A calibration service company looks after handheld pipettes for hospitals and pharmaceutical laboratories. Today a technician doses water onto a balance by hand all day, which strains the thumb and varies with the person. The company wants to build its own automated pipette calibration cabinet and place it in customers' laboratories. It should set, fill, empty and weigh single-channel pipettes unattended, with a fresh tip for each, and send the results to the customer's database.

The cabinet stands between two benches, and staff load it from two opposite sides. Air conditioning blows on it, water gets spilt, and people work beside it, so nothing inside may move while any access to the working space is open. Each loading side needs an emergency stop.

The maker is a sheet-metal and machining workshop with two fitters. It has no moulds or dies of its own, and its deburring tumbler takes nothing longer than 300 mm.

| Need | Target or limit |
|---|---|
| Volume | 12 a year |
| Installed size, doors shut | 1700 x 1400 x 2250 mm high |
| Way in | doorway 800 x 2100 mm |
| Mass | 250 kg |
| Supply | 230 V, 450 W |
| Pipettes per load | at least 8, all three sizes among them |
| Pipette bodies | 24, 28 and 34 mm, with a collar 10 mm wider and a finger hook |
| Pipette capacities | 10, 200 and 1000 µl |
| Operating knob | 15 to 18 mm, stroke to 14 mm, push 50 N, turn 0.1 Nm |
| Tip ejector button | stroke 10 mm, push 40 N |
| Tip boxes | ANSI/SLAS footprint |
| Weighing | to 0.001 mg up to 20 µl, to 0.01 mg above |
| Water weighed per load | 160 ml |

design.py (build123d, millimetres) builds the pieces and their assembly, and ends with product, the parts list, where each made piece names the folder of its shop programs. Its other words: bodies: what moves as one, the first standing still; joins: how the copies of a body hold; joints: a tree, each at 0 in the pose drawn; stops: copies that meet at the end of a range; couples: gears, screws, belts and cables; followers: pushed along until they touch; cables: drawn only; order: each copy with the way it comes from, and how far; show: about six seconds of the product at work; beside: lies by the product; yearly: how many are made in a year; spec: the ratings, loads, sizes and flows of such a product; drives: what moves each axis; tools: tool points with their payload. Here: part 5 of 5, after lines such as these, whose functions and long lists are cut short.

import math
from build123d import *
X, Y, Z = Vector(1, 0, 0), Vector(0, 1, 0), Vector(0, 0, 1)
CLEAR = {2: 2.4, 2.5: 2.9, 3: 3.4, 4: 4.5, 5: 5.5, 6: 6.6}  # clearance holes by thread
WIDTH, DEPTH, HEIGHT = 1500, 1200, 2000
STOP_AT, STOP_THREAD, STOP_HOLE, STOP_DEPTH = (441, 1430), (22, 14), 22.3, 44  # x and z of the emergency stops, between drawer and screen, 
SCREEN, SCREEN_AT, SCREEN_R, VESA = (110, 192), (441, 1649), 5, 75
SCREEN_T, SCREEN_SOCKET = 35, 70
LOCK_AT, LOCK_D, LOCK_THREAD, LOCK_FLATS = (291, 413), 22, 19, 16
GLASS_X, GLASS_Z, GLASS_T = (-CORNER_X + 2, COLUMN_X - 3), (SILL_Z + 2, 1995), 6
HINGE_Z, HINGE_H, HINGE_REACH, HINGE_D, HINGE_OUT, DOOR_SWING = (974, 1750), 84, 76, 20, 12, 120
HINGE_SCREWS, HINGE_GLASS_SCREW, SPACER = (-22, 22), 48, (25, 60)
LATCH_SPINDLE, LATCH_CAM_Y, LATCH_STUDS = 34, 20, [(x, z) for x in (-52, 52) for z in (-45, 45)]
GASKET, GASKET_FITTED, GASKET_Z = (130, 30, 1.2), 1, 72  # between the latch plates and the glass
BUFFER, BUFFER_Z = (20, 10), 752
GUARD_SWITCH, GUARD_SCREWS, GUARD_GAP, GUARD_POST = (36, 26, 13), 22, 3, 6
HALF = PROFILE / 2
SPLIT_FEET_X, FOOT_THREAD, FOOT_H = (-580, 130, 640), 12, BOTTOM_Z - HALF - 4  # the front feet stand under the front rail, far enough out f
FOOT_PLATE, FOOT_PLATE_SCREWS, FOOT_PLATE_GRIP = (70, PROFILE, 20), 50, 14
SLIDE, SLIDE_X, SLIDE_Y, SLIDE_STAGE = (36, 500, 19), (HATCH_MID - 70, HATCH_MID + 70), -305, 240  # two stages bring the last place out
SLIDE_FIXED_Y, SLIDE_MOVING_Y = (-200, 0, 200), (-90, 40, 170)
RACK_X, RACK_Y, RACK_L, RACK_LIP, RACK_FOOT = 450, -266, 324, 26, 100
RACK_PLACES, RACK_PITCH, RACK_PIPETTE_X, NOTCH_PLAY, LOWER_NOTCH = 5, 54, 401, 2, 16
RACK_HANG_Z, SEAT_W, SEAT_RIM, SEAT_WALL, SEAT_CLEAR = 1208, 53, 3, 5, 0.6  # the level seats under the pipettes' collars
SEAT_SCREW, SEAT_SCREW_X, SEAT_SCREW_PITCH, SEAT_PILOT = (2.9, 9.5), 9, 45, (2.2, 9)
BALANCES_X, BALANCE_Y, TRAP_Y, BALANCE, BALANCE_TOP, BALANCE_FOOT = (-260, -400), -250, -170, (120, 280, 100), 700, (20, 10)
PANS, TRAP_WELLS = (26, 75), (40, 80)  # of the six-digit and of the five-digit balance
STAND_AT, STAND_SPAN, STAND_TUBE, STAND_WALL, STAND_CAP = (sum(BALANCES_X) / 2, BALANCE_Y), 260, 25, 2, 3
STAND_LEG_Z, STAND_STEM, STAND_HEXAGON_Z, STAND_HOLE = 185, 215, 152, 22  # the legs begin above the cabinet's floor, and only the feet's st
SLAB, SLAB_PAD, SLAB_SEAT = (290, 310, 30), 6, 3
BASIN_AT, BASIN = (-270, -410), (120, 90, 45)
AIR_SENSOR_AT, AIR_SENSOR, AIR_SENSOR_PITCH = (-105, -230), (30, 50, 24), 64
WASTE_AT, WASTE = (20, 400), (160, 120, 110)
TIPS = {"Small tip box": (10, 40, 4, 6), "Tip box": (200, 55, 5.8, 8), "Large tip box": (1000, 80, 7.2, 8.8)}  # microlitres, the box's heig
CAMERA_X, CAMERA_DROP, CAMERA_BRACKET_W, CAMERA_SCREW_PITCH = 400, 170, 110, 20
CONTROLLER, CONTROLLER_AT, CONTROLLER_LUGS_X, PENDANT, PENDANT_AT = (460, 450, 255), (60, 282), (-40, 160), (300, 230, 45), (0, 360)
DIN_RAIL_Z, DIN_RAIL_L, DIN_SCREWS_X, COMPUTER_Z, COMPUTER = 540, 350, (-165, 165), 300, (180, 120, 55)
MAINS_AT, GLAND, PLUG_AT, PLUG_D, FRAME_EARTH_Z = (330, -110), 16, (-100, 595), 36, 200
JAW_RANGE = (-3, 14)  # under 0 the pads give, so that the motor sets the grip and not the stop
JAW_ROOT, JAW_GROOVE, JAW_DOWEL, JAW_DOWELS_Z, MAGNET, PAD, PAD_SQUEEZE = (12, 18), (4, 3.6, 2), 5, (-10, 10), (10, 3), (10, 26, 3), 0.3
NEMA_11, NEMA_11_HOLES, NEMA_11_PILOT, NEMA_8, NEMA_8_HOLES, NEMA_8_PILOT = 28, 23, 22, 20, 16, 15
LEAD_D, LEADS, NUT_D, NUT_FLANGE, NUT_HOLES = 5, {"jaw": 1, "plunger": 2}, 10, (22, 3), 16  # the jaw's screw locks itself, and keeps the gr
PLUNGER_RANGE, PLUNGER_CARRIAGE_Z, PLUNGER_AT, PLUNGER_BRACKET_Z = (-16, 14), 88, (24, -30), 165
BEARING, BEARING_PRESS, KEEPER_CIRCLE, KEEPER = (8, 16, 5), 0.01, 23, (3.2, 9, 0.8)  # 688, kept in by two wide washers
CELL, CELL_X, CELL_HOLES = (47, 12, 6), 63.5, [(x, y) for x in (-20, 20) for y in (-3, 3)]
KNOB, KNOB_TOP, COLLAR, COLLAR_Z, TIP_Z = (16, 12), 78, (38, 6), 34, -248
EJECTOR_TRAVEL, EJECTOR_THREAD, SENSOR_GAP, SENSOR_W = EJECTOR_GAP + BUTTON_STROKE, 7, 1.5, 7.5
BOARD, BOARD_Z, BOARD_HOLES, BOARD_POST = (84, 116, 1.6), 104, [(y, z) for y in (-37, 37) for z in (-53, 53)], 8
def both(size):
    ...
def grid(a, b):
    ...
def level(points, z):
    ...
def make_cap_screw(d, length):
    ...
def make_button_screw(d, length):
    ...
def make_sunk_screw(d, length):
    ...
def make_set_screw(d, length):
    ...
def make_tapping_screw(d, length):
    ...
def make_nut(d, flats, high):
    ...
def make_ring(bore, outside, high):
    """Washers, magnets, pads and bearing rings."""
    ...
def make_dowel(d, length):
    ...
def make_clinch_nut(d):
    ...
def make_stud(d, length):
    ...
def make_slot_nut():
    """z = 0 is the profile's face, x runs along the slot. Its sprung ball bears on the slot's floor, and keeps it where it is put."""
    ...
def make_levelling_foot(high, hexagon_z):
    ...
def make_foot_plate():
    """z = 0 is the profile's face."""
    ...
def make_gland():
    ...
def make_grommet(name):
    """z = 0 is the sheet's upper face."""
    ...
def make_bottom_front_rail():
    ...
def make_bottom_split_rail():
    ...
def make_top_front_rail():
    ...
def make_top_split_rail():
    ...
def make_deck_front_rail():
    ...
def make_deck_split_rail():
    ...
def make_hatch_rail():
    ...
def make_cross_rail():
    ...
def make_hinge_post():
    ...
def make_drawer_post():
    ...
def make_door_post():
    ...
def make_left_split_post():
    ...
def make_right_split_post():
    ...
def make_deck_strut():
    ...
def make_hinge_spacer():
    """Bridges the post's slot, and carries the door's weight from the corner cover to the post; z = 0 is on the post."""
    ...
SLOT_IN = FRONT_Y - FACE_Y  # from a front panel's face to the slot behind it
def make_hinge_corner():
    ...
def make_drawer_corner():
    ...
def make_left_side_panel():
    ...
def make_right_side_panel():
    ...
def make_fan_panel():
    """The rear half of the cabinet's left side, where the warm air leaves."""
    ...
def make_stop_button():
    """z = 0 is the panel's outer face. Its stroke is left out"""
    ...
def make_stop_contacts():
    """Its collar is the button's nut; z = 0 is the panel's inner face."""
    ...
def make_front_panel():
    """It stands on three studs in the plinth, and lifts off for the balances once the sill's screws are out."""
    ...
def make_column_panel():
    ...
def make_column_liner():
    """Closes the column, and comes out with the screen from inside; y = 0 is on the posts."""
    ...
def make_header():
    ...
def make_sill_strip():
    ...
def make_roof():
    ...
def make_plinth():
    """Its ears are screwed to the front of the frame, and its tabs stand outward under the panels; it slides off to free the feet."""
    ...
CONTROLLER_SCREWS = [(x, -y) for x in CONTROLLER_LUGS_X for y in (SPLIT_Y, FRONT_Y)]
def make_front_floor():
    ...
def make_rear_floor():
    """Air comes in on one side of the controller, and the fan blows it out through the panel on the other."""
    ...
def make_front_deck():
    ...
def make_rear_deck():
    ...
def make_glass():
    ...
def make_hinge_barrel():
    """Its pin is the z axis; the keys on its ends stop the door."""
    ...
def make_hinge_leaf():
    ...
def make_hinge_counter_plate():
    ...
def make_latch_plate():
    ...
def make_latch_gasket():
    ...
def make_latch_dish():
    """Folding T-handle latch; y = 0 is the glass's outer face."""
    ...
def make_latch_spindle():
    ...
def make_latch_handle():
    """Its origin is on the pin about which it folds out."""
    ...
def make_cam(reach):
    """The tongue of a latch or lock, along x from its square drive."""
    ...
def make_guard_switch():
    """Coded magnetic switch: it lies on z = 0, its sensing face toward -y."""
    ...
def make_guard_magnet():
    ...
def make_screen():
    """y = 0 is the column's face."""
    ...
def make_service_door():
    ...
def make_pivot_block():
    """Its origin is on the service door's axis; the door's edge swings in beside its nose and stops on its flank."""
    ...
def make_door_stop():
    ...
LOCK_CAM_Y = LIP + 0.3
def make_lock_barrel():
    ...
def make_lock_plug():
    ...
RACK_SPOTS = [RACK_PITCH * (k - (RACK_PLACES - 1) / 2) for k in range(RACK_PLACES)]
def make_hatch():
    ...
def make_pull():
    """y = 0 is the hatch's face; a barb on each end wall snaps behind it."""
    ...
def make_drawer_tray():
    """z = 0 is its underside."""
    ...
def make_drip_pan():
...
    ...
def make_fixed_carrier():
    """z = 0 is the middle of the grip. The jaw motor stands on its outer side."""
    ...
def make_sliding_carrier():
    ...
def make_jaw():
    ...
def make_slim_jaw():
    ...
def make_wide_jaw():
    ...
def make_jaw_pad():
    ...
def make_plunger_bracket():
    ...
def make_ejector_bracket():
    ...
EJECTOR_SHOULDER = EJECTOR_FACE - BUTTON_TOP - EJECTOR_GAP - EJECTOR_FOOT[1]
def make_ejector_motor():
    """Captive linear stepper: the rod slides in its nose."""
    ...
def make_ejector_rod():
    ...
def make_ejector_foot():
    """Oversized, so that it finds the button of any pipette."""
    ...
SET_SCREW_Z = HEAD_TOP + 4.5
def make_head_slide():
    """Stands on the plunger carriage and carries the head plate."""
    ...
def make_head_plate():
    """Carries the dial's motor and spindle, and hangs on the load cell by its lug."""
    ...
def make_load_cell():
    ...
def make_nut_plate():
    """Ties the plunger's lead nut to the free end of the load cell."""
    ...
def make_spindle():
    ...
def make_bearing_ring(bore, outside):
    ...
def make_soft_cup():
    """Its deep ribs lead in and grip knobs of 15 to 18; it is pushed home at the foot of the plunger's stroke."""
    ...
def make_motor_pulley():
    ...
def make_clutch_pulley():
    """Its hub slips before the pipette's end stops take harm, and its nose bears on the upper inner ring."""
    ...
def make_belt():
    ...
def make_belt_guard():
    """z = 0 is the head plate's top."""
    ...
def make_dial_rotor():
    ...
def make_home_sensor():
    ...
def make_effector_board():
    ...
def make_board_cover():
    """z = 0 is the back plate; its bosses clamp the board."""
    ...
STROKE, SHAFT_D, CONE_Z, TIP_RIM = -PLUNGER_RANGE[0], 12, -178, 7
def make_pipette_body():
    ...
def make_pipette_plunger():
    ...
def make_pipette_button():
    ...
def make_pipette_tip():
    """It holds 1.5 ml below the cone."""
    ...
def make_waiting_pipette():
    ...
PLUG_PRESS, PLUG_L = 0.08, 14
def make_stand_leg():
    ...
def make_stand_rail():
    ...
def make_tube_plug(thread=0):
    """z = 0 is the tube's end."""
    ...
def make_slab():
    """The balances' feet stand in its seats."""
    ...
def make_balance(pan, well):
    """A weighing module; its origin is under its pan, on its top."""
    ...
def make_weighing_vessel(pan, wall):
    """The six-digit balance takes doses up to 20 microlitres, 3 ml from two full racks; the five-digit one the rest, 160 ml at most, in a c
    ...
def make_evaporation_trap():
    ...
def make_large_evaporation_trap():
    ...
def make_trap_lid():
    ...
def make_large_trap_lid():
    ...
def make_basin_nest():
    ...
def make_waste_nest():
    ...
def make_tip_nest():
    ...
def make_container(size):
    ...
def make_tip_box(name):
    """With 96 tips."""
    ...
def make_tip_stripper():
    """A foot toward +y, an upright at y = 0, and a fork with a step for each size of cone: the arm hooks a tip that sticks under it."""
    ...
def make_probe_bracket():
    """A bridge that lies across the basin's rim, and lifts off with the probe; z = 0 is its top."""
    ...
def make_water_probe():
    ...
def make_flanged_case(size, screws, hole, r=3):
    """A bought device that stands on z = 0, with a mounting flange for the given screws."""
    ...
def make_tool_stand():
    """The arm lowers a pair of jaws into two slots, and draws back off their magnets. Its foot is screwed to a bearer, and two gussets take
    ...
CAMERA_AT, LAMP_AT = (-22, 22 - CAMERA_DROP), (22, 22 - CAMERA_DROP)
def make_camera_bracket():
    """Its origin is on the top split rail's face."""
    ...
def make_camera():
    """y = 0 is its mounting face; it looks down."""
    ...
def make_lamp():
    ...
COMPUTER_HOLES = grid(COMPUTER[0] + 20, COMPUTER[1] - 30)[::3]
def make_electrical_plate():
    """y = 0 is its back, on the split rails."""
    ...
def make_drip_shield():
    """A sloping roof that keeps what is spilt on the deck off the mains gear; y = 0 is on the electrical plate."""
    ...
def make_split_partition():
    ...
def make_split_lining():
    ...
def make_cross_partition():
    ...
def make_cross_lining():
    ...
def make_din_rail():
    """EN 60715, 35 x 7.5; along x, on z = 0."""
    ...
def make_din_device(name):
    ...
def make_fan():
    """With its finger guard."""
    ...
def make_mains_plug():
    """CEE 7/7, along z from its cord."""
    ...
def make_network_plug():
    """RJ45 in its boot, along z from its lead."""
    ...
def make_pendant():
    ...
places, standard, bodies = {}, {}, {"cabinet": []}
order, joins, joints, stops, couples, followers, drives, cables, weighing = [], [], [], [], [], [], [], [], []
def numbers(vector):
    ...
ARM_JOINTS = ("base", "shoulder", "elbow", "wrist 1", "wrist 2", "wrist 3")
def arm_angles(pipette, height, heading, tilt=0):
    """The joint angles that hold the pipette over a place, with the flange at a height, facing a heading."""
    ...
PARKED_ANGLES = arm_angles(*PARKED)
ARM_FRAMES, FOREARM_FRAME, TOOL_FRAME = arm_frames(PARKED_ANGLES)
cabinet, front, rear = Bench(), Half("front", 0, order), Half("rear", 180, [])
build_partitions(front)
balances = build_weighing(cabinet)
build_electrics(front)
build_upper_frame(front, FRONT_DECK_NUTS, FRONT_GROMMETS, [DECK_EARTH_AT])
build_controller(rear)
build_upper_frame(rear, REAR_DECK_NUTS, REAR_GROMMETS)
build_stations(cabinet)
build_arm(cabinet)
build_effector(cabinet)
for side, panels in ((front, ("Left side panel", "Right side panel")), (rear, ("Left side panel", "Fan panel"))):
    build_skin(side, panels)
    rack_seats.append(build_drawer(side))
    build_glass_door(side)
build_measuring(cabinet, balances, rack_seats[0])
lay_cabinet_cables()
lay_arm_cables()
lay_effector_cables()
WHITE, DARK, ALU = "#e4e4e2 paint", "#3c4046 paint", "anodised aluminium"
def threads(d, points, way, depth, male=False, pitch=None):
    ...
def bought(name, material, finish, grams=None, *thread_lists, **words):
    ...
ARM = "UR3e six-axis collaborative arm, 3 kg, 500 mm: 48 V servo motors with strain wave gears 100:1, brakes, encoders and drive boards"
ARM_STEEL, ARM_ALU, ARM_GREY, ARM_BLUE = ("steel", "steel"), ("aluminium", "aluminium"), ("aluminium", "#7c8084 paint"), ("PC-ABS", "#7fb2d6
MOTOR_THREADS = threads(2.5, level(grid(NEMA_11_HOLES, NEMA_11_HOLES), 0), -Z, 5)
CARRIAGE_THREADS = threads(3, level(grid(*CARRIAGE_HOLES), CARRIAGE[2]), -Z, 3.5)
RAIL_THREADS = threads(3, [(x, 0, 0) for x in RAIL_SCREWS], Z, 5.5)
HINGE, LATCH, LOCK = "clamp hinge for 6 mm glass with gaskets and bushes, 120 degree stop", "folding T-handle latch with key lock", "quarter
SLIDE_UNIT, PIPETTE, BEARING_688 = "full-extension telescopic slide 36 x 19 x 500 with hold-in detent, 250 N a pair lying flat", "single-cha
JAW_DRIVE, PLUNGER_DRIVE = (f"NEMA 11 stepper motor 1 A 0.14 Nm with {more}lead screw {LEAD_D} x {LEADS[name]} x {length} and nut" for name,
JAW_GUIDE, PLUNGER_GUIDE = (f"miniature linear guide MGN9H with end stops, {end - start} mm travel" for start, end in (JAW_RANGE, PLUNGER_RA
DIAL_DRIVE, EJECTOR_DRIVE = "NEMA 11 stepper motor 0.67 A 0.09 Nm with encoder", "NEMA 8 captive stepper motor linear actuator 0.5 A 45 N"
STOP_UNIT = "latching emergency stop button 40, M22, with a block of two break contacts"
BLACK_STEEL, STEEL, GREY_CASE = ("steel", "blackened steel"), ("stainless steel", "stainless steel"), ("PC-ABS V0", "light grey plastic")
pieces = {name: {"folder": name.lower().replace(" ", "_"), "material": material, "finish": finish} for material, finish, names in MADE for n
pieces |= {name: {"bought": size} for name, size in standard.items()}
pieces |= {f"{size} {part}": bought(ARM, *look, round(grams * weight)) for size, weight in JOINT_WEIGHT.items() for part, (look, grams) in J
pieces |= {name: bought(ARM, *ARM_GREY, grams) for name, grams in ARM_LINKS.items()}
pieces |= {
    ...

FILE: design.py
    "Slip ring stator": bought(ARM, "PA6", "black plastic", 4),
    "Slip ring rotor": bought(ARM, "brass", "brass", 3),
    "Mains plug": bought("mains plug CEE 7/7 on a cord 3 x 1.5", "PVC", "black plastic", 60),
    "Network plug": bought("network plug RJ45 on a Cat 6 lead", "PC", "light grey plastic", 5),
    "Arm controller": bought("UR3e arm controller 230 V 300 W with 48 V supply and safety inputs", "steel", "light grey paint", 12000),
    "Pendant": bought("teach pendant with emergency stop button", "PC-ABS", "dark grey plastic", 1800),
    "Slot nut": bought("T-slot nut M5 for slot 8, with spring ball", "steel", "zinc steel", 5, threads(5, [(0, 0, -0.5)], -Z, 5.3)),
    "Levelling foot": bought("levelling foot 36 with stem M12 x 90", "steel", "black plastic", 105, threads(FOOT_THREAD, [(0, 0, FOOT_H)], -Z, FOOT_H - 18, True)),
    "Foot plate": bought("foot plate M12 for 30 mm profile", *ARM_ALU, 95, threads(FOOT_THREAD, [(0, 0, 0)], -Z, FOOT_PLATE[2])),
    "Grommet": bought("cable grommet 25", "rubber", "black rubber", 2),
    "Small grommet": bought("cable grommet 10", "rubber", "black rubber", 1),
    "Wall grommet": bought("cable grommet 25 for 1 mm sheet", "rubber", "black rubber", 2),
    "Arm grommet": bought("split cable grommet 50", "rubber", "black rubber", 14),
    "Cable gland": {"bought": f"GLAND M{GLAND}"},
    "Gland nut": bought("gland lock nut M16 x 1.5", "PA6", "light grey plastic", 2, threads(GLAND, [(0, 0, 0)], Z, 5, pitch=1.5)),
    "Fan": bought("fan 120 x 25, 24 V 4 W, 150 m3/h, with finger guard", "PBT-GF30", "black plastic", 160),
    "Stop button": bought(STOP_UNIT, "PA6", "#c0281e plastic", 30, threads(STOP_THREAD[0], [(0, 0, -STOP_THREAD[1])], Z, STOP_THREAD[1], True, 1.5)),
    "Stop contacts": bought(STOP_UNIT, "PA6", "yellow plastic", 30, threads(STOP_THREAD[0], [(0, 0, 0)], Z, STOP_THREAD[1], pitch=1.5)),
    "Split lining": bought("self-adhesive insulating foam 10 mm", "foam", "dark grey plastic", 125),
    "Cross lining": bought("self-adhesive insulating foam 10 mm, cut to size", "foam", "dark grey plastic", 80),
    "Glass": bought("toughened grey glass 6 mm, drilled and notched", "glass", "#10141a glass"),
    "Hinge barrel": bought(HINGE, "zinc", "#a9abb0 paint", 140, threads(6, [(0, HINGE_OUT, z) for z in HINGE_SCREWS], -Y, 12)),
    "Hinge leaf": bought(HINGE, "zinc", "#2b3036 paint", 290, threads(6, [(HINGE_GLASS_SCREW, HINGE_OUT, z) for z in HINGE_SCREWS], -Y, 11)),
    "Hinge counter plate": bought("counter plate with soft face for glass hinge", "zinc", "#2b3036 paint", 90),
    "Latch dish": bought(LATCH, "stainless steel", "#5c626a paint", 190, threads(4, [(x, 13, z) for x, z in LATCH_STUDS], -Y, 13, True)),
    "Latch gasket": bought("self-adhesive rubber strip 130 x 30 x 1.2", "rubber EPDM", "black rubber"),
    "Latch spacer": bought("spacer 8 x 4.3 x 8", *ARM_ALU),
    "Latch spindle": bought(LATCH, *STEEL, 22, threads(4, [(0, LATCH_CAM_Y + 2.8, 0)], -Y, 10)),
    "Latch handle": bought(LATCH, "stainless steel", "#6c727a paint", 80),
    "Latch cam": bought("latch cam 46, square 8", "steel", "zinc steel", 20),
    "Lock barrel": bought(LOCK, "zinc", "#33373c paint", 26, threads(LOCK_THREAD, [(0, LOCK_CAM_Y - 0.1, 0)], -Y, LOCK_CAM_Y - 0.1, True, 1)),
    "Lock plug": bought(LOCK, "brass", "#33373c paint", 20, threads(4, [(0, LOCK_CAM_Y + 2.8, 0)], -Y, 10)),
    "Lock nut": bought("cam lock nut M19 x 1", "steel", "zinc steel", 5, threads(LOCK_THREAD, [(0, 0, 0)], Z, 4, pitch=1)),
    "Lock cam": bought("lock cam 42, square 8", "steel", "zinc steel", 19),
    "Cam washer": bought("wide washer ISO 7093 M4", "steel", "zinc steel"),
    "Door buffer": bought("self-adhesive rubber buffer 20 x 10", "rubber", "grey rubber"),
    "Door stop": bought("screw-on buffer 20 x 15 with steel seat", "TPU", "grey plastic", 6),
    "Cord eye": bought("crimped eye of the door check cord", *STEEL),
    "Guard switch": bought("coded magnetic safety switch 24 V", "PA6", "dark grey plastic", 30),
    "Switch spacer": bought("spacer 10 x 5.3 x 6", *ARM_ALU),
    "Guard magnet": bought("coded magnet 36 x 26 x 13, with mounting tape", "PA6", "dark grey plastic", 18),
    "Screen spacer": bought("spacer 8 x 4.3 x 30", *ARM_ALU),
    "Screen": bought("8 inch touch screen 24 V 6 W, VESA 75", "glass", "#0c0f14 plastic", 550, threads(4, [(x, SCREEN_T, z) for x, z in grid(VESA, VESA)], -Y, 10)),
    "Pull": bought("snap-in recessed pull 92 x 38", "ABS", "#30353c plastic"),
    "Stud M4x10": {"bought": "STUD M4x10"},
    "Slide rail": bought(SLIDE_UNIT, "aluminium", ALU, 310, threads(4, [(0, y, 0) for y in SLIDE_FIXED_Y], Z, 5)),
    "Slide middle": bought(SLIDE_UNIT, "aluminium", ALU, 250),
    "Slide runner": bought(SLIDE_UNIT, "aluminium", ALU, 210, threads(4, [(0, y, SLIDE[2]) for y in SLIDE_MOVING_Y], -Z, 7.4)),
    "Stand foot": bought(f"levelling foot 36 with stem M12 x {STAND_STEM - 10}", "steel", "black plastic", 200, threads(FOOT_THREAD, [(0, 0, STAND_STEM)], -Z, STAND_STEM - STAND_HEXAGON_Z - 8, True)),
    "Stand insert": bought("threaded tube insert 25 x 25, M12", "steel", "zinc steel", 30, threads(FOOT_THREAD, [(0, 0, -STAND_CAP)], Z, STAND_CAP + PLUG_L)),
    "Stand cap": bought("tube plug 25 x 25", "PA6", "black plastic", 5),
    "Damping pad": bought("vibration damping pad 24 x 6", "rubber", "black rubber"),
    "Slab": bought("granite slab 290 x 310 x 30, with eight drilled seats", "granite", "#55565a paint", 7300),
    "Six-digit balance": bought("weighing module 21 g x 0.001 mg, 12 V 4 W", "aluminium", "light grey paint", 2600),
    "Five-digit balance": bought("weighing module 220 g x 0.01 mg, 12 V 4 W", "aluminium", "light grey paint", 2600),
    "Weighing vessel": bought("glass weighing vessel 23 x 48", "glass", "clear"),
    "Weighing cup": bought("aluminium weighing cup 72 x 48", "aluminium", "aluminium"),
    "Water basin": bought("PP dish 120 x 90 x 45", "PP", "#2a4f9a plastic"),
    "Waste container": bought("PP box 160 x 120 x 110", "PP", "light grey plastic"),
    **{name: bought(f"box of 96 pipette tips {size} microlitres, SBS footprint", "PP", "#2a4f9a plastic", 2 * high) for name, (size, high, *_) in TIPS.items()},
    "Water probe": bought("Pt100 water thermometer probe, M6", *STEEL, 15, threads(6, [(0, 0, -9)], Z, 9, True)),
    "Air sensor": bought("temperature, humidity and pressure sensor 5 V", *GREY_CASE, 45),
    "Camera": bought("USB camera 5 MP 5 V 3 W with 35 mm lens", "aluminium", "black paint", 130, threads(3, [(0, 0, z) for z in both(CAMERA_SCREW_PITCH)], -Y, 7)),
    "Lamp": bought("LED spot lamp 24 V 3 W", "aluminium", "black paint", 90, threads(3, [(0, 0, z) for z in both(CAMERA_SCREW_PITCH)], -Y, 7)),
    "DIN rail": bought("DIN rail 35 x 7.5 x 350", "steel", "zinc steel"),
    "Mains filter": bought("mains filter 230 V 10 A with terminals, clip for DIN rail", *GREY_CASE, 180),
    "Isolator": bought("two-pole isolator switch 230 V 16 A, clip for DIN rail", *GREY_CASE, 160),
    "Breaker": bought("two-pole residual current circuit breaker with overload trip 230 V 10 A 30 mA, clip for DIN rail", *GREY_CASE, 220),
    "Terminal block": bought("terminal block L, N, PE and 24 V, clip for DIN rail", *GREY_CASE, 130),
    "Power supply": bought("power supply 230 V to 24 V 100 W, clip for DIN rail", *GREY_CASE, 420),
    "Safety relay": bought("safety relay 24 V, two channels, clip for DIN rail", "PC-ABS V0", "yellow plastic", 170),
    "Balance supply": bought("converter 24 V to 12 V 15 W, clip for DIN rail", *GREY_CASE, 70),
    "Probe module": bought("four-wire Pt100 input module with USB, clip for DIN rail", *GREY_CASE, 60),
    "Computer": bought("fanless industrial computer 24 V 35 W", "aluminium", "dark grey paint", 1200),
    "Earth lug": bought("ring terminal M4", "brass", "brass"),
    "Frame earth lug": bought("ring terminal M5", "brass", "brass"),
    "Jaw rail": bought(JAW_GUIDE, *STEEL, 24, RAIL_THREADS),
    "Jaw carriage": bought(JAW_GUIDE, *STEEL, 26, CARRIAGE_THREADS),
    "Plunger rail": bought(PLUNGER_GUIDE, *STEEL, 30, RAIL_THREADS),
    "Plunger carriage": bought(PLUNGER_GUIDE, *STEEL, 26, CARRIAGE_THREADS),
    "Jaw motor": bought(JAW_DRIVE, *BLACK_STEEL, 150, MOTOR_THREADS),
    "Jaw lead screw": bought(JAW_DRIVE, *STEEL, 62),
    "Jaw nut": bought(JAW_DRIVE, "acetal", "white plastic", 2),
    "Plunger motor": bought(PLUNGER_DRIVE, *BLACK_STEEL, 165, MOTOR_THREADS),
    "Plunger lead screw": bought(PLUNGER_DRIVE, *STEEL, 66),
    "Plunger nut": bought(PLUNGER_DRIVE, "acetal", "white plastic", 2),
    "Dial motor": bought(DIAL_DRIVE, *BLACK_STEEL, 115, MOTOR_THREADS),
    "Dial rotor": bought(DIAL_DRIVE, *STEEL, 40),

    "Ejector motor": bought(EJECTOR_DRIVE, *BLACK_STEEL, 48, threads(2, level(grid(NEMA_8_HOLES, NEMA_8_HOLES), 0), -Z, 3.5)),
    "Ejector rod": bought(EJECTOR_DRIVE, *STEEL, 9, threads(3, [(0, 0, EJECTOR_SHOULDER + EJECTOR_THREAD)], -Z, EJECTOR_THREAD, True)),
    "Bearing outer ring": {"bought": BEARING_688},
    "Bearing inner ring": {"bought": BEARING_688},
    "Bearing keeper": bought("wide washer ISO 7093 M3", *STEEL),
    "Motor pulley": bought("GT2 pulley 16 teeth, bore 5", *ARM_ALU, 4, threads(3, [(LEAD_D / 2, 0, SET_SCREW_Z)], X, 4)),
    "Clutch pulley": bought("GT2 pulley 48 teeth with slip clutch hub 0.15 Nm, bore 8", *ARM_ALU, 24, threads(3, [(BEARING[0] / 2, 0, SET_SCREW_Z)], X, 5)),
    "Belt": bought("GT2 toothed belt 152 x 6", "rubber", "black rubber"),
    "Soft cup": bought("silicone end cap with deep ribs, for 15 to 18", "silicone", "grey rubber"),
    "Load cell": bought("load cell 100 N, 47 x 12 x 6", *ARM_ALU, 8, threads(3, level(CELL_HOLES, 0), Z, CELL[2])),
    "Home sensor": bought("inductive proximity sensor 24 V", "PA6", "dark grey plastic", 6),
    "Magnet": {"bought": "MAGNET 10x3"},
    "Board spacer": bought("nylon spacer 6 x 3.2 x 8", "PA6", "white plastic"),
    "Pipette body": bought(PIPETTE, "PP", "white plastic", 70, prop=True),
    "Pipette plunger": bought(PIPETTE, "PP", "blue plastic", 6),
    "Pipette button": bought(PIPETTE, "PP", "light grey plastic", 6),
    "Pipette tip": bought("pipette tip 1000 microlitres", "PP", "clear", 1, prop=True),
    "Waiting pipette": bought("single-channel pipette 20 to 200 microlitres", "PP", "white plastic", 82, prop=True),
}


def arm_move(*pose, **more):
    return {name: round(angle - parked, 1) for name, angle, parked in zip(ARM_JOINTS, arm_angles(*pose), PARKED_ANGLES)} | more


def over(point, tip_z, heading):
    return point, tip_z - TIP_Z, heading


WATER_AT, TRAP_AT, RACK_AT = (BASIN_AT[0] + 25, BASIN_AT[1] + 15), (BALANCES_X[1], TRAP_Y), (RACK_PIPETTE_X, RACK_Y + RACK_SPOTS[2])
MIDWAY, HANG_Z = over((150, -420), 1000, -90), RACK_HANG_Z - COLLAR_Z + 0.5
show = [
    {"move": arm_move((CAMERA_X + CAMERA_AT[0], -45), 1450, -90, 90, dial=720), "seconds": 0.8},  # sets the volume under the camera
    {"move": arm_move((300, -300), 1450, -90), "seconds": 0.4},
    {"move": arm_move(*MIDWAY), "seconds": 0.4},
    {"move": arm_move(*over(WATER_AT, 830, -125), plunger=-STROKE), "seconds": 0.5},
    {"move": arm_move(*over(WATER_AT, 740, -125)), "seconds": 0.3},
    {"move": {"plunger": 0}, "seconds": 0.4},  # draws water
    {"move": arm_move(*over(WATER_AT, 830, -125)), "seconds": 0.3},
    {"move": arm_move(*over(TRAP_AT, 830, -170)), "seconds": 0.3},
    *({"move": arm_move(*over(TRAP_AT, z, -170)), "seconds": 0.15} for z in (785, 745)),
    {"move": {"plunger": -STROKE}, "seconds": 0.4},  # delivers it onto the balance
    {"move": arm_move(*over(TRAP_AT, 785, -170)), "seconds": 0.1},
    {"move": arm_move(*over((-300, -120), 930, -170), plunger=0), "seconds": 0.2},
    {"move": arm_move(*over(WASTE_AT, 930, -270)), "seconds": 0.6},
    {"move": {"ejector": EJECTOR_TRAVEL}, "seconds": 0.3},  # over the waste container
    {"move": arm_move(*MIDWAY, ejector=0), "seconds": 0.8},
    *({"move": arm_move((RACK_AT[0] - short, RACK_AT[1]), HANG_Z + SEAT_RIM + 1, 0), "seconds": seconds} for short, seconds in ((80, 0.5), (40, 0.1), (20, 0.05), (0, 0.05))),
    {"move": arm_move(RACK_AT, HANG_Z, 0), "seconds": 0.1},
    {"move": {"plunger": PLUNGER_RANGE[1]}, "seconds": 0.2},  # draws the cup off the knob
    {"move": {"jaw": JAW_RANGE[1] / 2}, "seconds": 0.2},  # leaves the pipette in its seat
]


def copies(piece, shape):
    return [at * shape for at in places[piece]]


if __name__ == "__main__":
    assembly = Compound(children=[
        *copies("Bottom split rail", make_bottom_split_rail()),  # Bottom split rail
        *copies("Cross rail", make_cross_rail()),  # Cross rail
        *copies("Bottom front rail", make_bottom_front_rail()),  # Bottom front rail
        *copies("Front floor", make_front_floor()),  # Front floor
        *copies("Hinge post", make_hinge_post()),  # Hinge post
        *copies("Drawer post", make_drawer_post()),  # Drawer post
        *copies("Deck strut", make_deck_strut()),  # Deck strut
        *copies("Left split post", make_left_split_post()),  # Left split post
        *copies("Right split post", make_right_split_post()),  # Right split post
        *copies("Stand leg", make_stand_leg()),  # Stand leg
        *copies("Stand rail", make_stand_rail()),  # Stand rail
        *copies("Electrical plate", make_electrical_plate()),  # Electrical plate
        *copies("Drip shield", make_drip_shield()),  # Drip shield
        *copies("Split partition", make_split_partition()),  # Split partition
        *copies("Cross partition", make_cross_partition()),  # Cross partition
        *copies("Deck split rail", make_deck_split_rail()),  # Deck split rail
        *copies("Deck front rail", make_deck_front_rail()),  # Deck front rail
        *copies("Front deck", make_front_deck()),  # Front deck
        *copies("Door post", make_door_post()),  # Door post
        *copies("Hatch rail", make_hatch_rail()),  # Hatch rail
        *copies("Top split rail", make_top_split_rail()),  # Top split rail
        *copies("Top front rail", make_top_front_rail()),  # Top front rail
        *copies("Rear floor", make_rear_floor()),  # Rear floor
        *copies("Rear deck", make_rear_deck()),  # Rear deck
        *copies("Basin nest", make_basin_nest()),  # Basin nest
        *copies("Waste nest", make_waste_nest()),  # Waste nest
        *copies("Tip nest", make_tip_nest()),  # Tip nest
        *copies("Tip stripper", make_tip_stripper()),  # Tip stripper
        *copies("Probe bracket", make_probe_bracket()),  # Probe bracket
        *copies("Tool stand", make_tool_stand()),  # Tool stand
        *copies("Slim jaw", make_slim_jaw()),  # Slim jaw
        *copies("Jaw pad", make_jaw_pad()),  # Jaw pad
        *copies("Wide jaw", make_wide_jaw()),  # Wide jaw
        *copies("Arm riser", make_arm_riser()),  # Arm riser
        *copies("Arm plate", make_arm_plate()),  # Arm plate
        *copies("Tool spacer", make_tool_spacer()),  # Tool spacer
        *copies("Back plate", make_back_plate()),  # Back plate
        *copies("Sliding carrier", make_sliding_carrier()),  # Sliding carrier
        *copies("Fixed carrier", make_fixed_carrier()),  # Fixed carrier
        *copies("Head slide", make_head_slide()),  # Head slide
        *copies("Head plate", make_head_plate()),  # Head plate
        *copies("Spindle", make_spindle()),  # Spindle
        *copies("Nut plate", make_nut_plate()),  # Nut plate
        *copies("Belt guard", make_belt_guard()),  # Belt guard
        *copies("Plunger bracket", make_plunger_bracket()),  # Plunger bracket
        *copies("Ejector bracket", make_ejector_bracket()),  # Ejector bracket
        *copies("Ejector foot", make_ejector_foot()),  # Ejector foot
        *copies("Effector board", make_effector_board()),  # Effector board
        *copies("Board cover", make_board_cover()),  # Board cover
        *copies("Jaw", make_jaw()),  # Jaw
        *copies("Hinge spacer", make_hinge_spacer()),  # Hinge spacer
        *copies("Hinge corner", make_hinge_corner()),  # Hinge corner
        *copies("Left side panel", make_left_side_panel()),  # Left side panel
        *copies("Drawer corner", make_drawer_corner()),  # Drawer corner
        *copies("Right side panel", make_right_side_panel()),  # Right side panel
        *copies("Fan panel", make_fan_panel()),  # Fan panel
        *copies("Pivot block", make_pivot_block()),  # Pivot block
        *copies("Service door", make_service_door()),  # Service door
        *copies("Front panel", make_front_panel()),  # Front panel
        *copies("Sill strip", make_sill_strip()),  # Sill strip
        *copies("Header", make_header()),  # Header
        *copies("Column panel", make_column_panel()),  # Column panel
        *copies("Column liner", make_column_liner()),  # Column liner
        *copies("Hatch", make_hatch()),  # Hatch
        *copies("Drawer tray", make_drawer_tray()),  # Drawer tray
        *copies("Drip pan", make_drip_pan()),  # Drip pan
        *copies("Rack", make_rack()),  # Rack
        *copies("Rack seat", make_rack_seat()),  # Rack seat
        *copies("Slim rack seat", make_slim_rack_seat()),  # Slim rack seat
        *copies("Wide rack seat", make_wide_rack_seat()),  # Wide rack seat
        *copies("Latch plate", make_latch_plate()),  # Latch plate
        *copies("Evaporation trap", make_evaporation_trap()),  # Evaporation trap
        *copies("Trap lid", make_trap_lid()),  # Trap lid
        *copies("Large evaporation trap", make_large_evaporation_trap()),  # Large evaporation trap
        *copies("Large trap lid", make_large_trap_lid()),  # Large trap lid
        *copies("Camera bracket", make_camera_bracket()),  # Camera bracket
        *copies("Roof", make_roof()),  # Roof
        *copies("Plinth", make_plinth()),  # Plinth
        *copies("Cable gland", make_gland()),  # Cable gland
        *copies("Gland nut", make_nut(GLAND, 22, 5)),  # Gland nut
        *copies("Slot nut", make_slot_nut()),  # Slot nut
        *copies("Foot plate", make_foot_plate()),  # Foot plate
        *copies("Levelling foot", make_levelling_foot(FOOT_H, 10)),  # Levelling foot
        *copies("Stand foot", make_levelling_foot(STAND_STEM, STAND_HEXAGON_Z)),  # Stand foot
        *copies("Stand cap", make_tube_plug()),  # Stand cap
        *copies("Stand insert", make_tube_plug(FOOT_THREAD)),  # Stand insert
        *copies("Split lining", make_split_lining()),  # Split lining
        *copies("Cross lining", make_cross_lining()),  # Cross lining
        *copies("Damping pad", make_ring(0, STAND_TUBE - 1, SLAB_PAD)),  # Damping pad
        *copies("Slab", make_slab()),  # Slab
        *copies("Six-digit balance", make_balance(PANS[0], TRAP_WELLS[0])),  # Six-digit balance
        *copies("Five-digit balance", make_balance(PANS[1], TRAP_WELLS[1])),  # Five-digit balance
        *copies("DIN rail", make_din_rail()),  # DIN rail
        *copies("Mains filter", make_din_device("Mains filter")),  # Mains filter
        *copies("Isolator", make_din_device("Isolator")),  # Isolator
        *copies("Breaker", make_din_device("Breaker")),  # Breaker
        *copies("Terminal block", make_din_device("Terminal block")),  # Terminal block
        *copies("Power supply", make_din_device("Power supply")),  # Power supply
        *copies("Safety relay", make_din_device("Safety relay")),  # Safety relay
        *copies("Balance supply", make_din_device("Balance supply")),  # Balance supply
        *copies("Probe module", make_din_device("Probe module")),  # Probe module
        *copies("Computer", make_flanged_case(COMPUTER, COMPUTER_HOLES, CLEAR[4])),  # Computer
        *copies("Earth lug", make_ring(4.3, 9, 1)),  # Earth lug
        *copies("Grommet", make_grommet("Grommet")),  # Grommet
        *copies("Small grommet", make_grommet("Small grommet")),  # Small grommet
        *copies("Wall grommet", make_grommet("Wall grommet")),  # Wall grommet
        *copies("Slide rail", make_slide_rail()),  # Slide rail
        *copies("Slide middle", make_slide_middle()),  # Slide middle
        *copies("Slide runner", make_slide_runner()),  # Slide runner
        *copies("Arm controller", make_flanged_case(CONTROLLER, [(x - CONTROLLER_AT[0], y - CONTROLLER_AT[1]) for x, y in CONTROLLER_SCREWS], CLEAR[5], 8)),  # Arm controller
        *copies("Pendant", make_pendant()),  # Pendant
        *copies("Fan", make_fan()),  # Fan
        *copies("Stop button", make_stop_button()),  # Stop button
        *copies("Stop contacts", make_stop_contacts()),  # Stop contacts
        *copies("Arm grommet", make_grommet("Arm grommet")),  # Arm grommet
        *copies("Water basin", make_container(BASIN)),  # Water basin
        *copies("Waste container", make_container(WASTE)),  # Waste container
        *copies("Tip box", make_tip_box("Tip box")),  # Tip box
        *copies("Small tip box", make_tip_box("Small tip box")),  # Small tip box
        *copies("Large tip box", make_tip_box("Large tip box")),  # Large tip box
        *copies("Water probe", make_water_probe()),  # Water probe
        *copies("Air sensor", make_flanged_case(AIR_SENSOR, [(0, y) for y in both(AIR_SENSOR_PITCH)], CLEAR[4])),  # Air sensor
        *copies("Magnet", make_ring(0, *MAGNET)),  # Magnet
        *copies("Arm base", make_arm_base()),  # Arm base
        *copies("Upper arm tube", make_upper_arm_tube()),  # Upper arm tube
        *copies("Forearm elbow", make_forearm_elbow()),  # Forearm elbow
        *copies("Forearm tube", make_forearm_tube()),  # Forearm tube
        *copies("Tool flange", make_tool_flange()),  # Tool flange
        *copies("Large joint cap", make_joint_cap("Large")),  # Large joint cap
        *copies("Large joint seal", make_joint_ring("Large", "joint seal")),  # Large joint seal
        *copies("Large output bearing outer ring", make_joint_ring("Large", "output bearing outer ring")),  # Large output bearing outer ring
        *copies("Large circular spline", make_joint_ring("Large", "circular spline")),  # Large circular spline
        *copies("Large rotor bearing", make_joint_ring("Large", "rotor bearing")),  # Large rotor bearing
        *copies("Large stator", make_joint_ring("Large", "stator")),  # Large stator
        *copies("Large bearing plate", make_joint_ring("Large", "bearing plate")),  # Large bearing plate
        *copies("Large brake solenoid", make_brake_solenoid("Large")),  # Large brake solenoid
        *copies("Large drive board", make_drive_board("Large")),  # Large drive board
        *copies("Large output flange", make_output_flange("Large")),  # Large output flange
        *copies("Large output bearing inner ring", make_joint_ring("Large", "output bearing inner ring")),  # Large output bearing inner ring
        *copies("Large flexspline", make_flexspline("Large")),  # Large flexspline
        *copies("Large output encoder ring", make_joint_ring("Large", "output encoder ring")),  # Large output encoder ring
        *copies("Large rotor shaft", make_joint_ring("Large", "rotor shaft")),  # Large rotor shaft
        *copies("Large wave generator", make_joint_ring("Large", "wave generator")),  # Large wave generator
        *copies("Large rotor", make_joint_ring("Large", "rotor")),  # Large rotor
        *copies("Large brake star", make_brake_star("Large")),  # Large brake star
        *copies("Large motor encoder disc", make_joint_ring("Large", "motor encoder disc")),  # Large motor encoder disc
        *copies("Base housing", make_base_housing()),  # Base housing
        *copies("Shoulder housing", make_shoulder_housing()),  # Shoulder housing
        *copies("Medium joint cap", make_joint_cap("Medium")),  # Medium joint cap
        *copies("Medium joint seal", make_joint_ring("Medium", "joint seal")),  # Medium joint seal
        *copies("Medium output bearing outer ring", make_joint_ring("Medium", "output bearing outer ring")),  # Medium output bearing outer ring
        *copies("Medium circular spline", make_joint_ring("Medium", "circular spline")),  # Medium circular spline
        *copies("Medium rotor bearing", make_joint_ring("Medium", "rotor bearing")),  # Medium rotor bearing
        *copies("Medium stator", make_joint_ring("Medium", "stator")),  # Medium stator
        *copies("Medium bearing plate", make_joint_ring("Medium", "bearing plate")),  # Medium bearing plate
        *copies("Medium brake solenoid", make_brake_solenoid("Medium")),  # Medium brake solenoid
        *copies("Medium drive board", make_drive_board("Medium")),  # Medium drive board
        *copies("Medium output flange", make_output_flange("Medium")),  # Medium output flange
        *copies("Medium output bearing inner ring", make_joint_ring("Medium", "output bearing inner ring")),  # Medium output bearing inner ring
        *copies("Medium flexspline", make_flexspline("Medium")),  # Medium flexspline
        *copies("Medium output encoder ring", make_joint_ring("Medium", "output encoder ring")),  # Medium output encoder ring
        *copies("Medium rotor shaft", make_joint_ring("Medium", "rotor shaft")),  # Medium rotor shaft
        *copies("Medium wave generator", make_joint_ring("Medium", "wave generator")),  # Medium wave generator
        *copies("Medium rotor", make_joint_ring("Medium", "rotor")),  # Medium rotor
        *copies("Medium brake star", make_brake_star("Medium")),  # Medium brake star
        *copies("Medium motor encoder disc", make_joint_ring("Medium", "motor encoder disc")),  # Medium motor encoder disc
        *copies("Elbow housing", make_elbow_housing()),  # Elbow housing
        *copies("Small joint cap", make_joint_cap("Small")),  # Small joint cap
        *copies("Small joint seal", make_joint_ring("Small", "joint seal")),  # Small joint seal
        *copies("Small output bearing outer ring", make_joint_ring("Small", "output bearing outer ring")),  # Small output bearing outer ring
        *copies("Small circular spline", make_joint_ring("Small", "circular spline")),  # Small circular spline
        *copies("Small rotor bearing", make_joint_ring("Small", "rotor bearing")),  # Small rotor bearing
        *copies("Small stator", make_joint_ring("Small", "stator")),  # Small stator
        *copies("Small bearing plate", make_joint_ring("Small", "bearing plate")),  # Small bearing plate
        *copies("Small brake solenoid", make_brake_solenoid("Small")),  # Small brake solenoid
        *copies("Small drive board", make_drive_board("Small")),  # Small drive board
        *copies("Small output flange", make_output_flange("Small")),  # Small output flange
        *copies("Small output bearing inner ring", make_joint_ring("Small", "output bearing inner ring")),  # Small output bearing inner ring
        *copies("Small flexspline", make_flexspline("Small")),  # Small flexspline
        *copies("Small output encoder ring", make_joint_ring("Small", "output encoder ring")),  # Small output encoder ring
        *copies("Small rotor shaft", make_joint_ring("Small", "rotor shaft")),  # Small rotor shaft
        *copies("Small wave generator", make_joint_ring("Small", "wave generator")),  # Small wave generator
        *copies("Small rotor", make_joint_ring("Small", "rotor")),  # Small rotor
        *copies("Small brake star", make_brake_star("Small")),  # Small brake star
        *copies("Small motor encoder disc", make_joint_ring("Small", "motor encoder disc")),  # Small motor encoder disc
        *copies("Wrist 1 housing", make_wrist_1_housing()),  # Wrist 1 housing
        *copies("Wrist 2 housing", make_wrist_2_housing()),  # Wrist 2 housing
        *copies("Wrist 3 housing", make_wrist_3_housing()),  # Wrist 3 housing
        *copies("Slip ring stator", make_slip_ring_stator()),  # Slip ring stator
        *copies("Slip ring rotor", make_slip_ring_rotor()),  # Slip ring rotor
        *copies("Jaw rail", make_rail(JAW_RANGE)),  # Jaw rail
        *copies("Jaw carriage", make_carriage()),  # Jaw carriage
        *copies("Home sensor", make_home_sensor()),  # Home sensor
        *copies("Jaw nut", make_lead_nut()),  # Jaw nut
        *copies("Jaw motor", make_stepper(JAW_MOTOR_L)),  # Jaw motor
        *copies("Jaw lead screw", make_stepper_rotor(JAW_MOTOR_L, JAW_SCREW_L)),  # Jaw lead screw
        *copies("Plunger rail", make_rail(PLUNGER_RANGE)),  # Plunger rail
        *copies("Plunger carriage", make_carriage()),  # Plunger carriage
        *copies("Bearing outer ring", make_bearing_ring(10.64, BEARING[1])),  # Bearing outer ring
        *copies("Bearing inner ring", make_bearing_ring(BEARING[0], 10.6)),  # Bearing inner ring
        *copies("Bearing keeper", make_ring(*KEEPER)),  # Bearing keeper
        *copies("Soft cup", make_soft_cup()),  # Soft cup
        *copies("Dial motor", make_stepper(DIAL_MOTOR_L)),  # Dial motor
        *copies("Dial rotor", make_dial_rotor()),  # Dial rotor
        *copies("Motor pulley", make_motor_pulley()),  # Motor pulley
        *copies("Clutch pulley", make_clutch_pulley()),  # Clutch pulley
        *copies("Belt", make_belt()),  # Belt
        *copies("Load cell", make_load_cell()),  # Load cell
        *copies("Plunger nut", make_lead_nut()),  # Plunger nut
        *copies("Plunger motor", make_stepper(PLUNGER_MOTOR_L)),  # Plunger motor
        *copies("Plunger lead screw", make_stepper_rotor(PLUNGER_MOTOR_L, PLUNGER_SCREW_L)),  # Plunger lead screw
        *copies("Ejector motor", make_ejector_motor()),  # Ejector motor
        *copies("Ejector rod", make_ejector_rod()),  # Ejector rod
        *copies("Board spacer", make_ring(3.2, 6, BOARD_POST)),  # Board spacer
        *copies("Tool plug", make_tool_plug()),  # Tool plug
        *copies("Pipette body", make_pipette_body()),  # Pipette body
        *copies("Pipette plunger", make_pipette_plunger()),  # Pipette plunger
        *copies("Pipette button", make_pipette_button()),  # Pipette button
        *copies("Pipette tip", make_pipette_tip()),  # Pipette tip
        *copies("Door stop", make_door_stop()),  # Door stop
        *copies("Cord eye", make_ring(5.3, 10, 1)),  # Cord eye
        *copies("Frame earth lug", make_ring(5.3, 10, 1)),  # Frame earth lug
        *copies("Stud M4x10", make_stud(4, 10)),  # Stud M4x10
        *copies("Lock barrel", make_lock_barrel()),  # Lock barrel
        *copies("Lock plug", make_lock_plug()),  # Lock plug
        *copies("Lock nut", make_nut(LOCK_THREAD, 22, 4)),  # Lock nut
        *copies("Lock cam", make_cam(42)),  # Lock cam
        *copies("Cam washer", make_ring(4.3, 12, 1)),  # Cam washer
        *copies("Guard switch", make_guard_switch()),  # Guard switch
        *copies("Door buffer", make_ring(0, *BUFFER)),  # Door buffer
        *copies("Screen", make_screen()),  # Screen
        *copies("Screen spacer", make_ring(4.3, 8, SLOT_IN + HALF - SCREEN_T)),  # Screen spacer
        *copies("Switch spacer", make_ring(5.3, 10, GUARD_POST)),  # Switch spacer
        *copies("Pull", make_pull()),  # Pull
        *copies("Guard magnet", make_guard_magnet()),  # Guard magnet
        *copies("Glass", make_glass()),  # Glass
        *copies("Latch gasket", make_latch_gasket()),  # Latch gasket
        *copies("Latch dish", make_latch_dish()),  # Latch dish
        *copies("Latch spindle", make_latch_spindle()),  # Latch spindle
        *copies("Latch handle", make_latch_handle()),  # Latch handle
        *copies("Latch spacer", make_ring(4.3, 8, GLASS_T + 2 * GASKET_FITTED)),  # Latch spacer
        *copies("Hinge barrel", make_hinge_barrel()),  # Hinge barrel
        *copies("Hinge leaf", make_hinge_leaf()),  # Hinge leaf
        *copies("Hinge counter plate", make_hinge_counter_plate()),  # Hinge counter plate
        *copies("Latch cam", make_cam(46)),  # Latch cam
        *copies("Weighing vessel", make_weighing_vessel(PANS[0], 1)),  # Weighing vessel
        *copies("Weighing cup", make_weighing_vessel(PANS[1], 0.5)),  # Weighing cup
        *copies("Waiting pipette", make_waiting_pipette()),  # Waiting pipette
        *copies("Camera", make_camera()),  # Camera
        *copies("Lamp", make_lamp()),  # Lamp
        *copies("Mains plug", make_mains_plug()),  # Mains plug
        *copies("Network plug", make_network_plug()),  # Network plug
        *copies("Cap screw M6x35", make_cap_screw(6, 35)),  # Cap screw M6x35
        *copies("Button screw M5x8", make_button_screw(5, 8)),  # Button screw M5x8
        *copies("Cap screw M5x20", make_cap_screw(5, 20)),  # Cap screw M5x20
        *copies("Lock nut M12", make_nut(12, 18, 6)),  # Lock nut M12
        *copies("Clinch nut M4", make_clinch_nut(4)),  # Clinch nut M4
        *copies("Button screw M4x8", make_button_screw(4, 8)),  # Button screw M4x8
        *copies("Button screw M5x10", make_button_screw(5, 10)),  # Button screw M5x10
        *copies("Button screw M4x6", make_button_screw(4, 6)),  # Button screw M4x6
        *copies("Dowel 6x40", make_dowel(6, 40)),  # Dowel 6x40
        *copies("Button screw M4x35", make_button_screw(4, 35)),  # Button screw M4x35
        *copies("Cap screw M6x40", make_cap_screw(6, 40)),  # Cap screw M6x40
        *copies("Button screw M4x16", make_button_screw(4, 16)),  # Button screw M4x16
        *copies("Thin nut M6", make_nut(6, 10, 3.2)),  # Thin nut M6
        *copies("Dowel 5x20", make_dowel(5, 20)),  # Dowel 5x20
        *copies("Dowel 5x26", make_dowel(5, 26)),  # Dowel 5x26
        *copies("Dowel 3x12", make_dowel(3, 12)),  # Dowel 3x12
        *copies("Sunk screw M6x25", make_sunk_screw(6, 25)),  # Sunk screw M6x25
        *copies("Sunk screw M5x40", make_sunk_screw(5, 40)),  # Sunk screw M5x40
        *copies("Tapping screw 2.9x9.5", make_tapping_screw(*SEAT_SCREW)),  # Tapping screw 2.9x9.5
        *copies("Cap screw M5x25", make_cap_screw(5, 25)),  # Cap screw M5x25
        *copies("Cap screw M6x20", make_cap_screw(6, 20)),  # Cap screw M6x20
        *copies("Dowel 6x14", make_dowel(6, 14)),  # Dowel 6x14
        *copies("Cap screw M3x12", make_cap_screw(3, 12)),  # Cap screw M3x12
        *copies("Button screw M3x12", make_button_screw(3, 12)),  # Button screw M3x12
        *copies("Cap screw M3x10", make_cap_screw(3, 10)),  # Cap screw M3x10
        *copies("Cap screw M4x16", make_cap_screw(4, 16)),  # Cap screw M4x16
        *copies("Cap screw M2.5x18", make_cap_screw(2.5, 18)),  # Cap screw M2.5x18
        *copies("Cap screw M3x8", make_cap_screw(3, 8)),  # Cap screw M3x8
        *copies("Button screw M3x10", make_button_screw(3, 10)),  # Button screw M3x10
        *copies("Button screw M3x6", make_button_screw(3, 6)),  # Button screw M3x6
        *copies("Cap screw M2.5x10", make_cap_screw(2.5, 10)),  # Cap screw M2.5x10
        *copies("Set screw M3x4", make_set_screw(3, 4)),  # Set screw M3x4
        *copies("Set screw M3x5", make_set_screw(3, 5)),  # Set screw M3x5
        *copies("Cap screw M2.5x14", make_cap_screw(2.5, 14)),  # Cap screw M2.5x14
        *copies("Cap screw M2x12", make_cap_screw(2, 12)),  # Cap screw M2x12
        *copies("Cap screw M3x20", make_cap_screw(3, 20)),  # Cap screw M3x20
        *copies("Cap screw M6x75", make_cap_screw(6, 75)),  # Cap screw M6x75
        *copies("Clinch nut M5", make_clinch_nut(5)),  # Clinch nut M5
        *copies("Button screw M5x16", make_button_screw(5, 16)),  # Button screw M5x16
        *copies("Thrust washer", make_ring(5.3, 10, 1)),  # Thrust washer
        *copies("Nut M4", make_nut(4, 7, 3.2)),  # Nut M4
        *copies("Button screw M5x12", make_button_screw(5, 12)),  # Button screw M5x12
        *copies("Button screw M4x40", make_button_screw(4, 40)),  # Button screw M4x40
        *copies("Button screw M5x20", make_button_screw(5, 20)),  # Button screw M5x20
        *copies("Button screw M4x10", make_button_screw(4, 10)),  # Button screw M4x10
        *copies("Button screw M4x12", make_button_screw(4, 12)),  # Button screw M4x12
        *copies("Button screw M6x20", make_button_screw(6, 20)),  # Button screw M6x20
        *copies("Cap screw M6x65", make_cap_screw(6, 65)),  # Cap screw M6x65
        *copies("Button screw M3x8", make_button_screw(3, 8)),  # Button screw M3x8
    ])

product = {
    "name": "Automated pipette calibration cabinet",
    "yearly": 12,
    "pieces": pieces,
    "bodies": bodies,
    "joins": joins,
    "joints": joints,
    "stops": stops,
    "couples": couples,
    "followers": followers,
    "drives": drives,  # the controller keeps the arm off the deck, the stations and itself; each range is the joint's own
    "tools": [{"on": "Tool flange-1", "at": numbers(TOOL_FRAME.position), "payload_kg": 3}],  # at the flange: effector, tool and pipette are part of it
    "cables": cables,
    "beside": weighing,
    "order": order,  # parts go in from above while the roof is off; later they are changed through the doors, or behind a front panel
    "show": show,
    "spec": {
        "size": [WIDTH, DEPTH, HEIGHT],
        "grams": 197000,
        "volts": 230,
        "watts": 450,
        "loads": [{"on": "Spindle-1", "newtons": 50, "way": [0, 0, 1]}, {"on": "Ejector foot-1", "newtons": 40, "way": [0, 0, 1]}],
    },
}
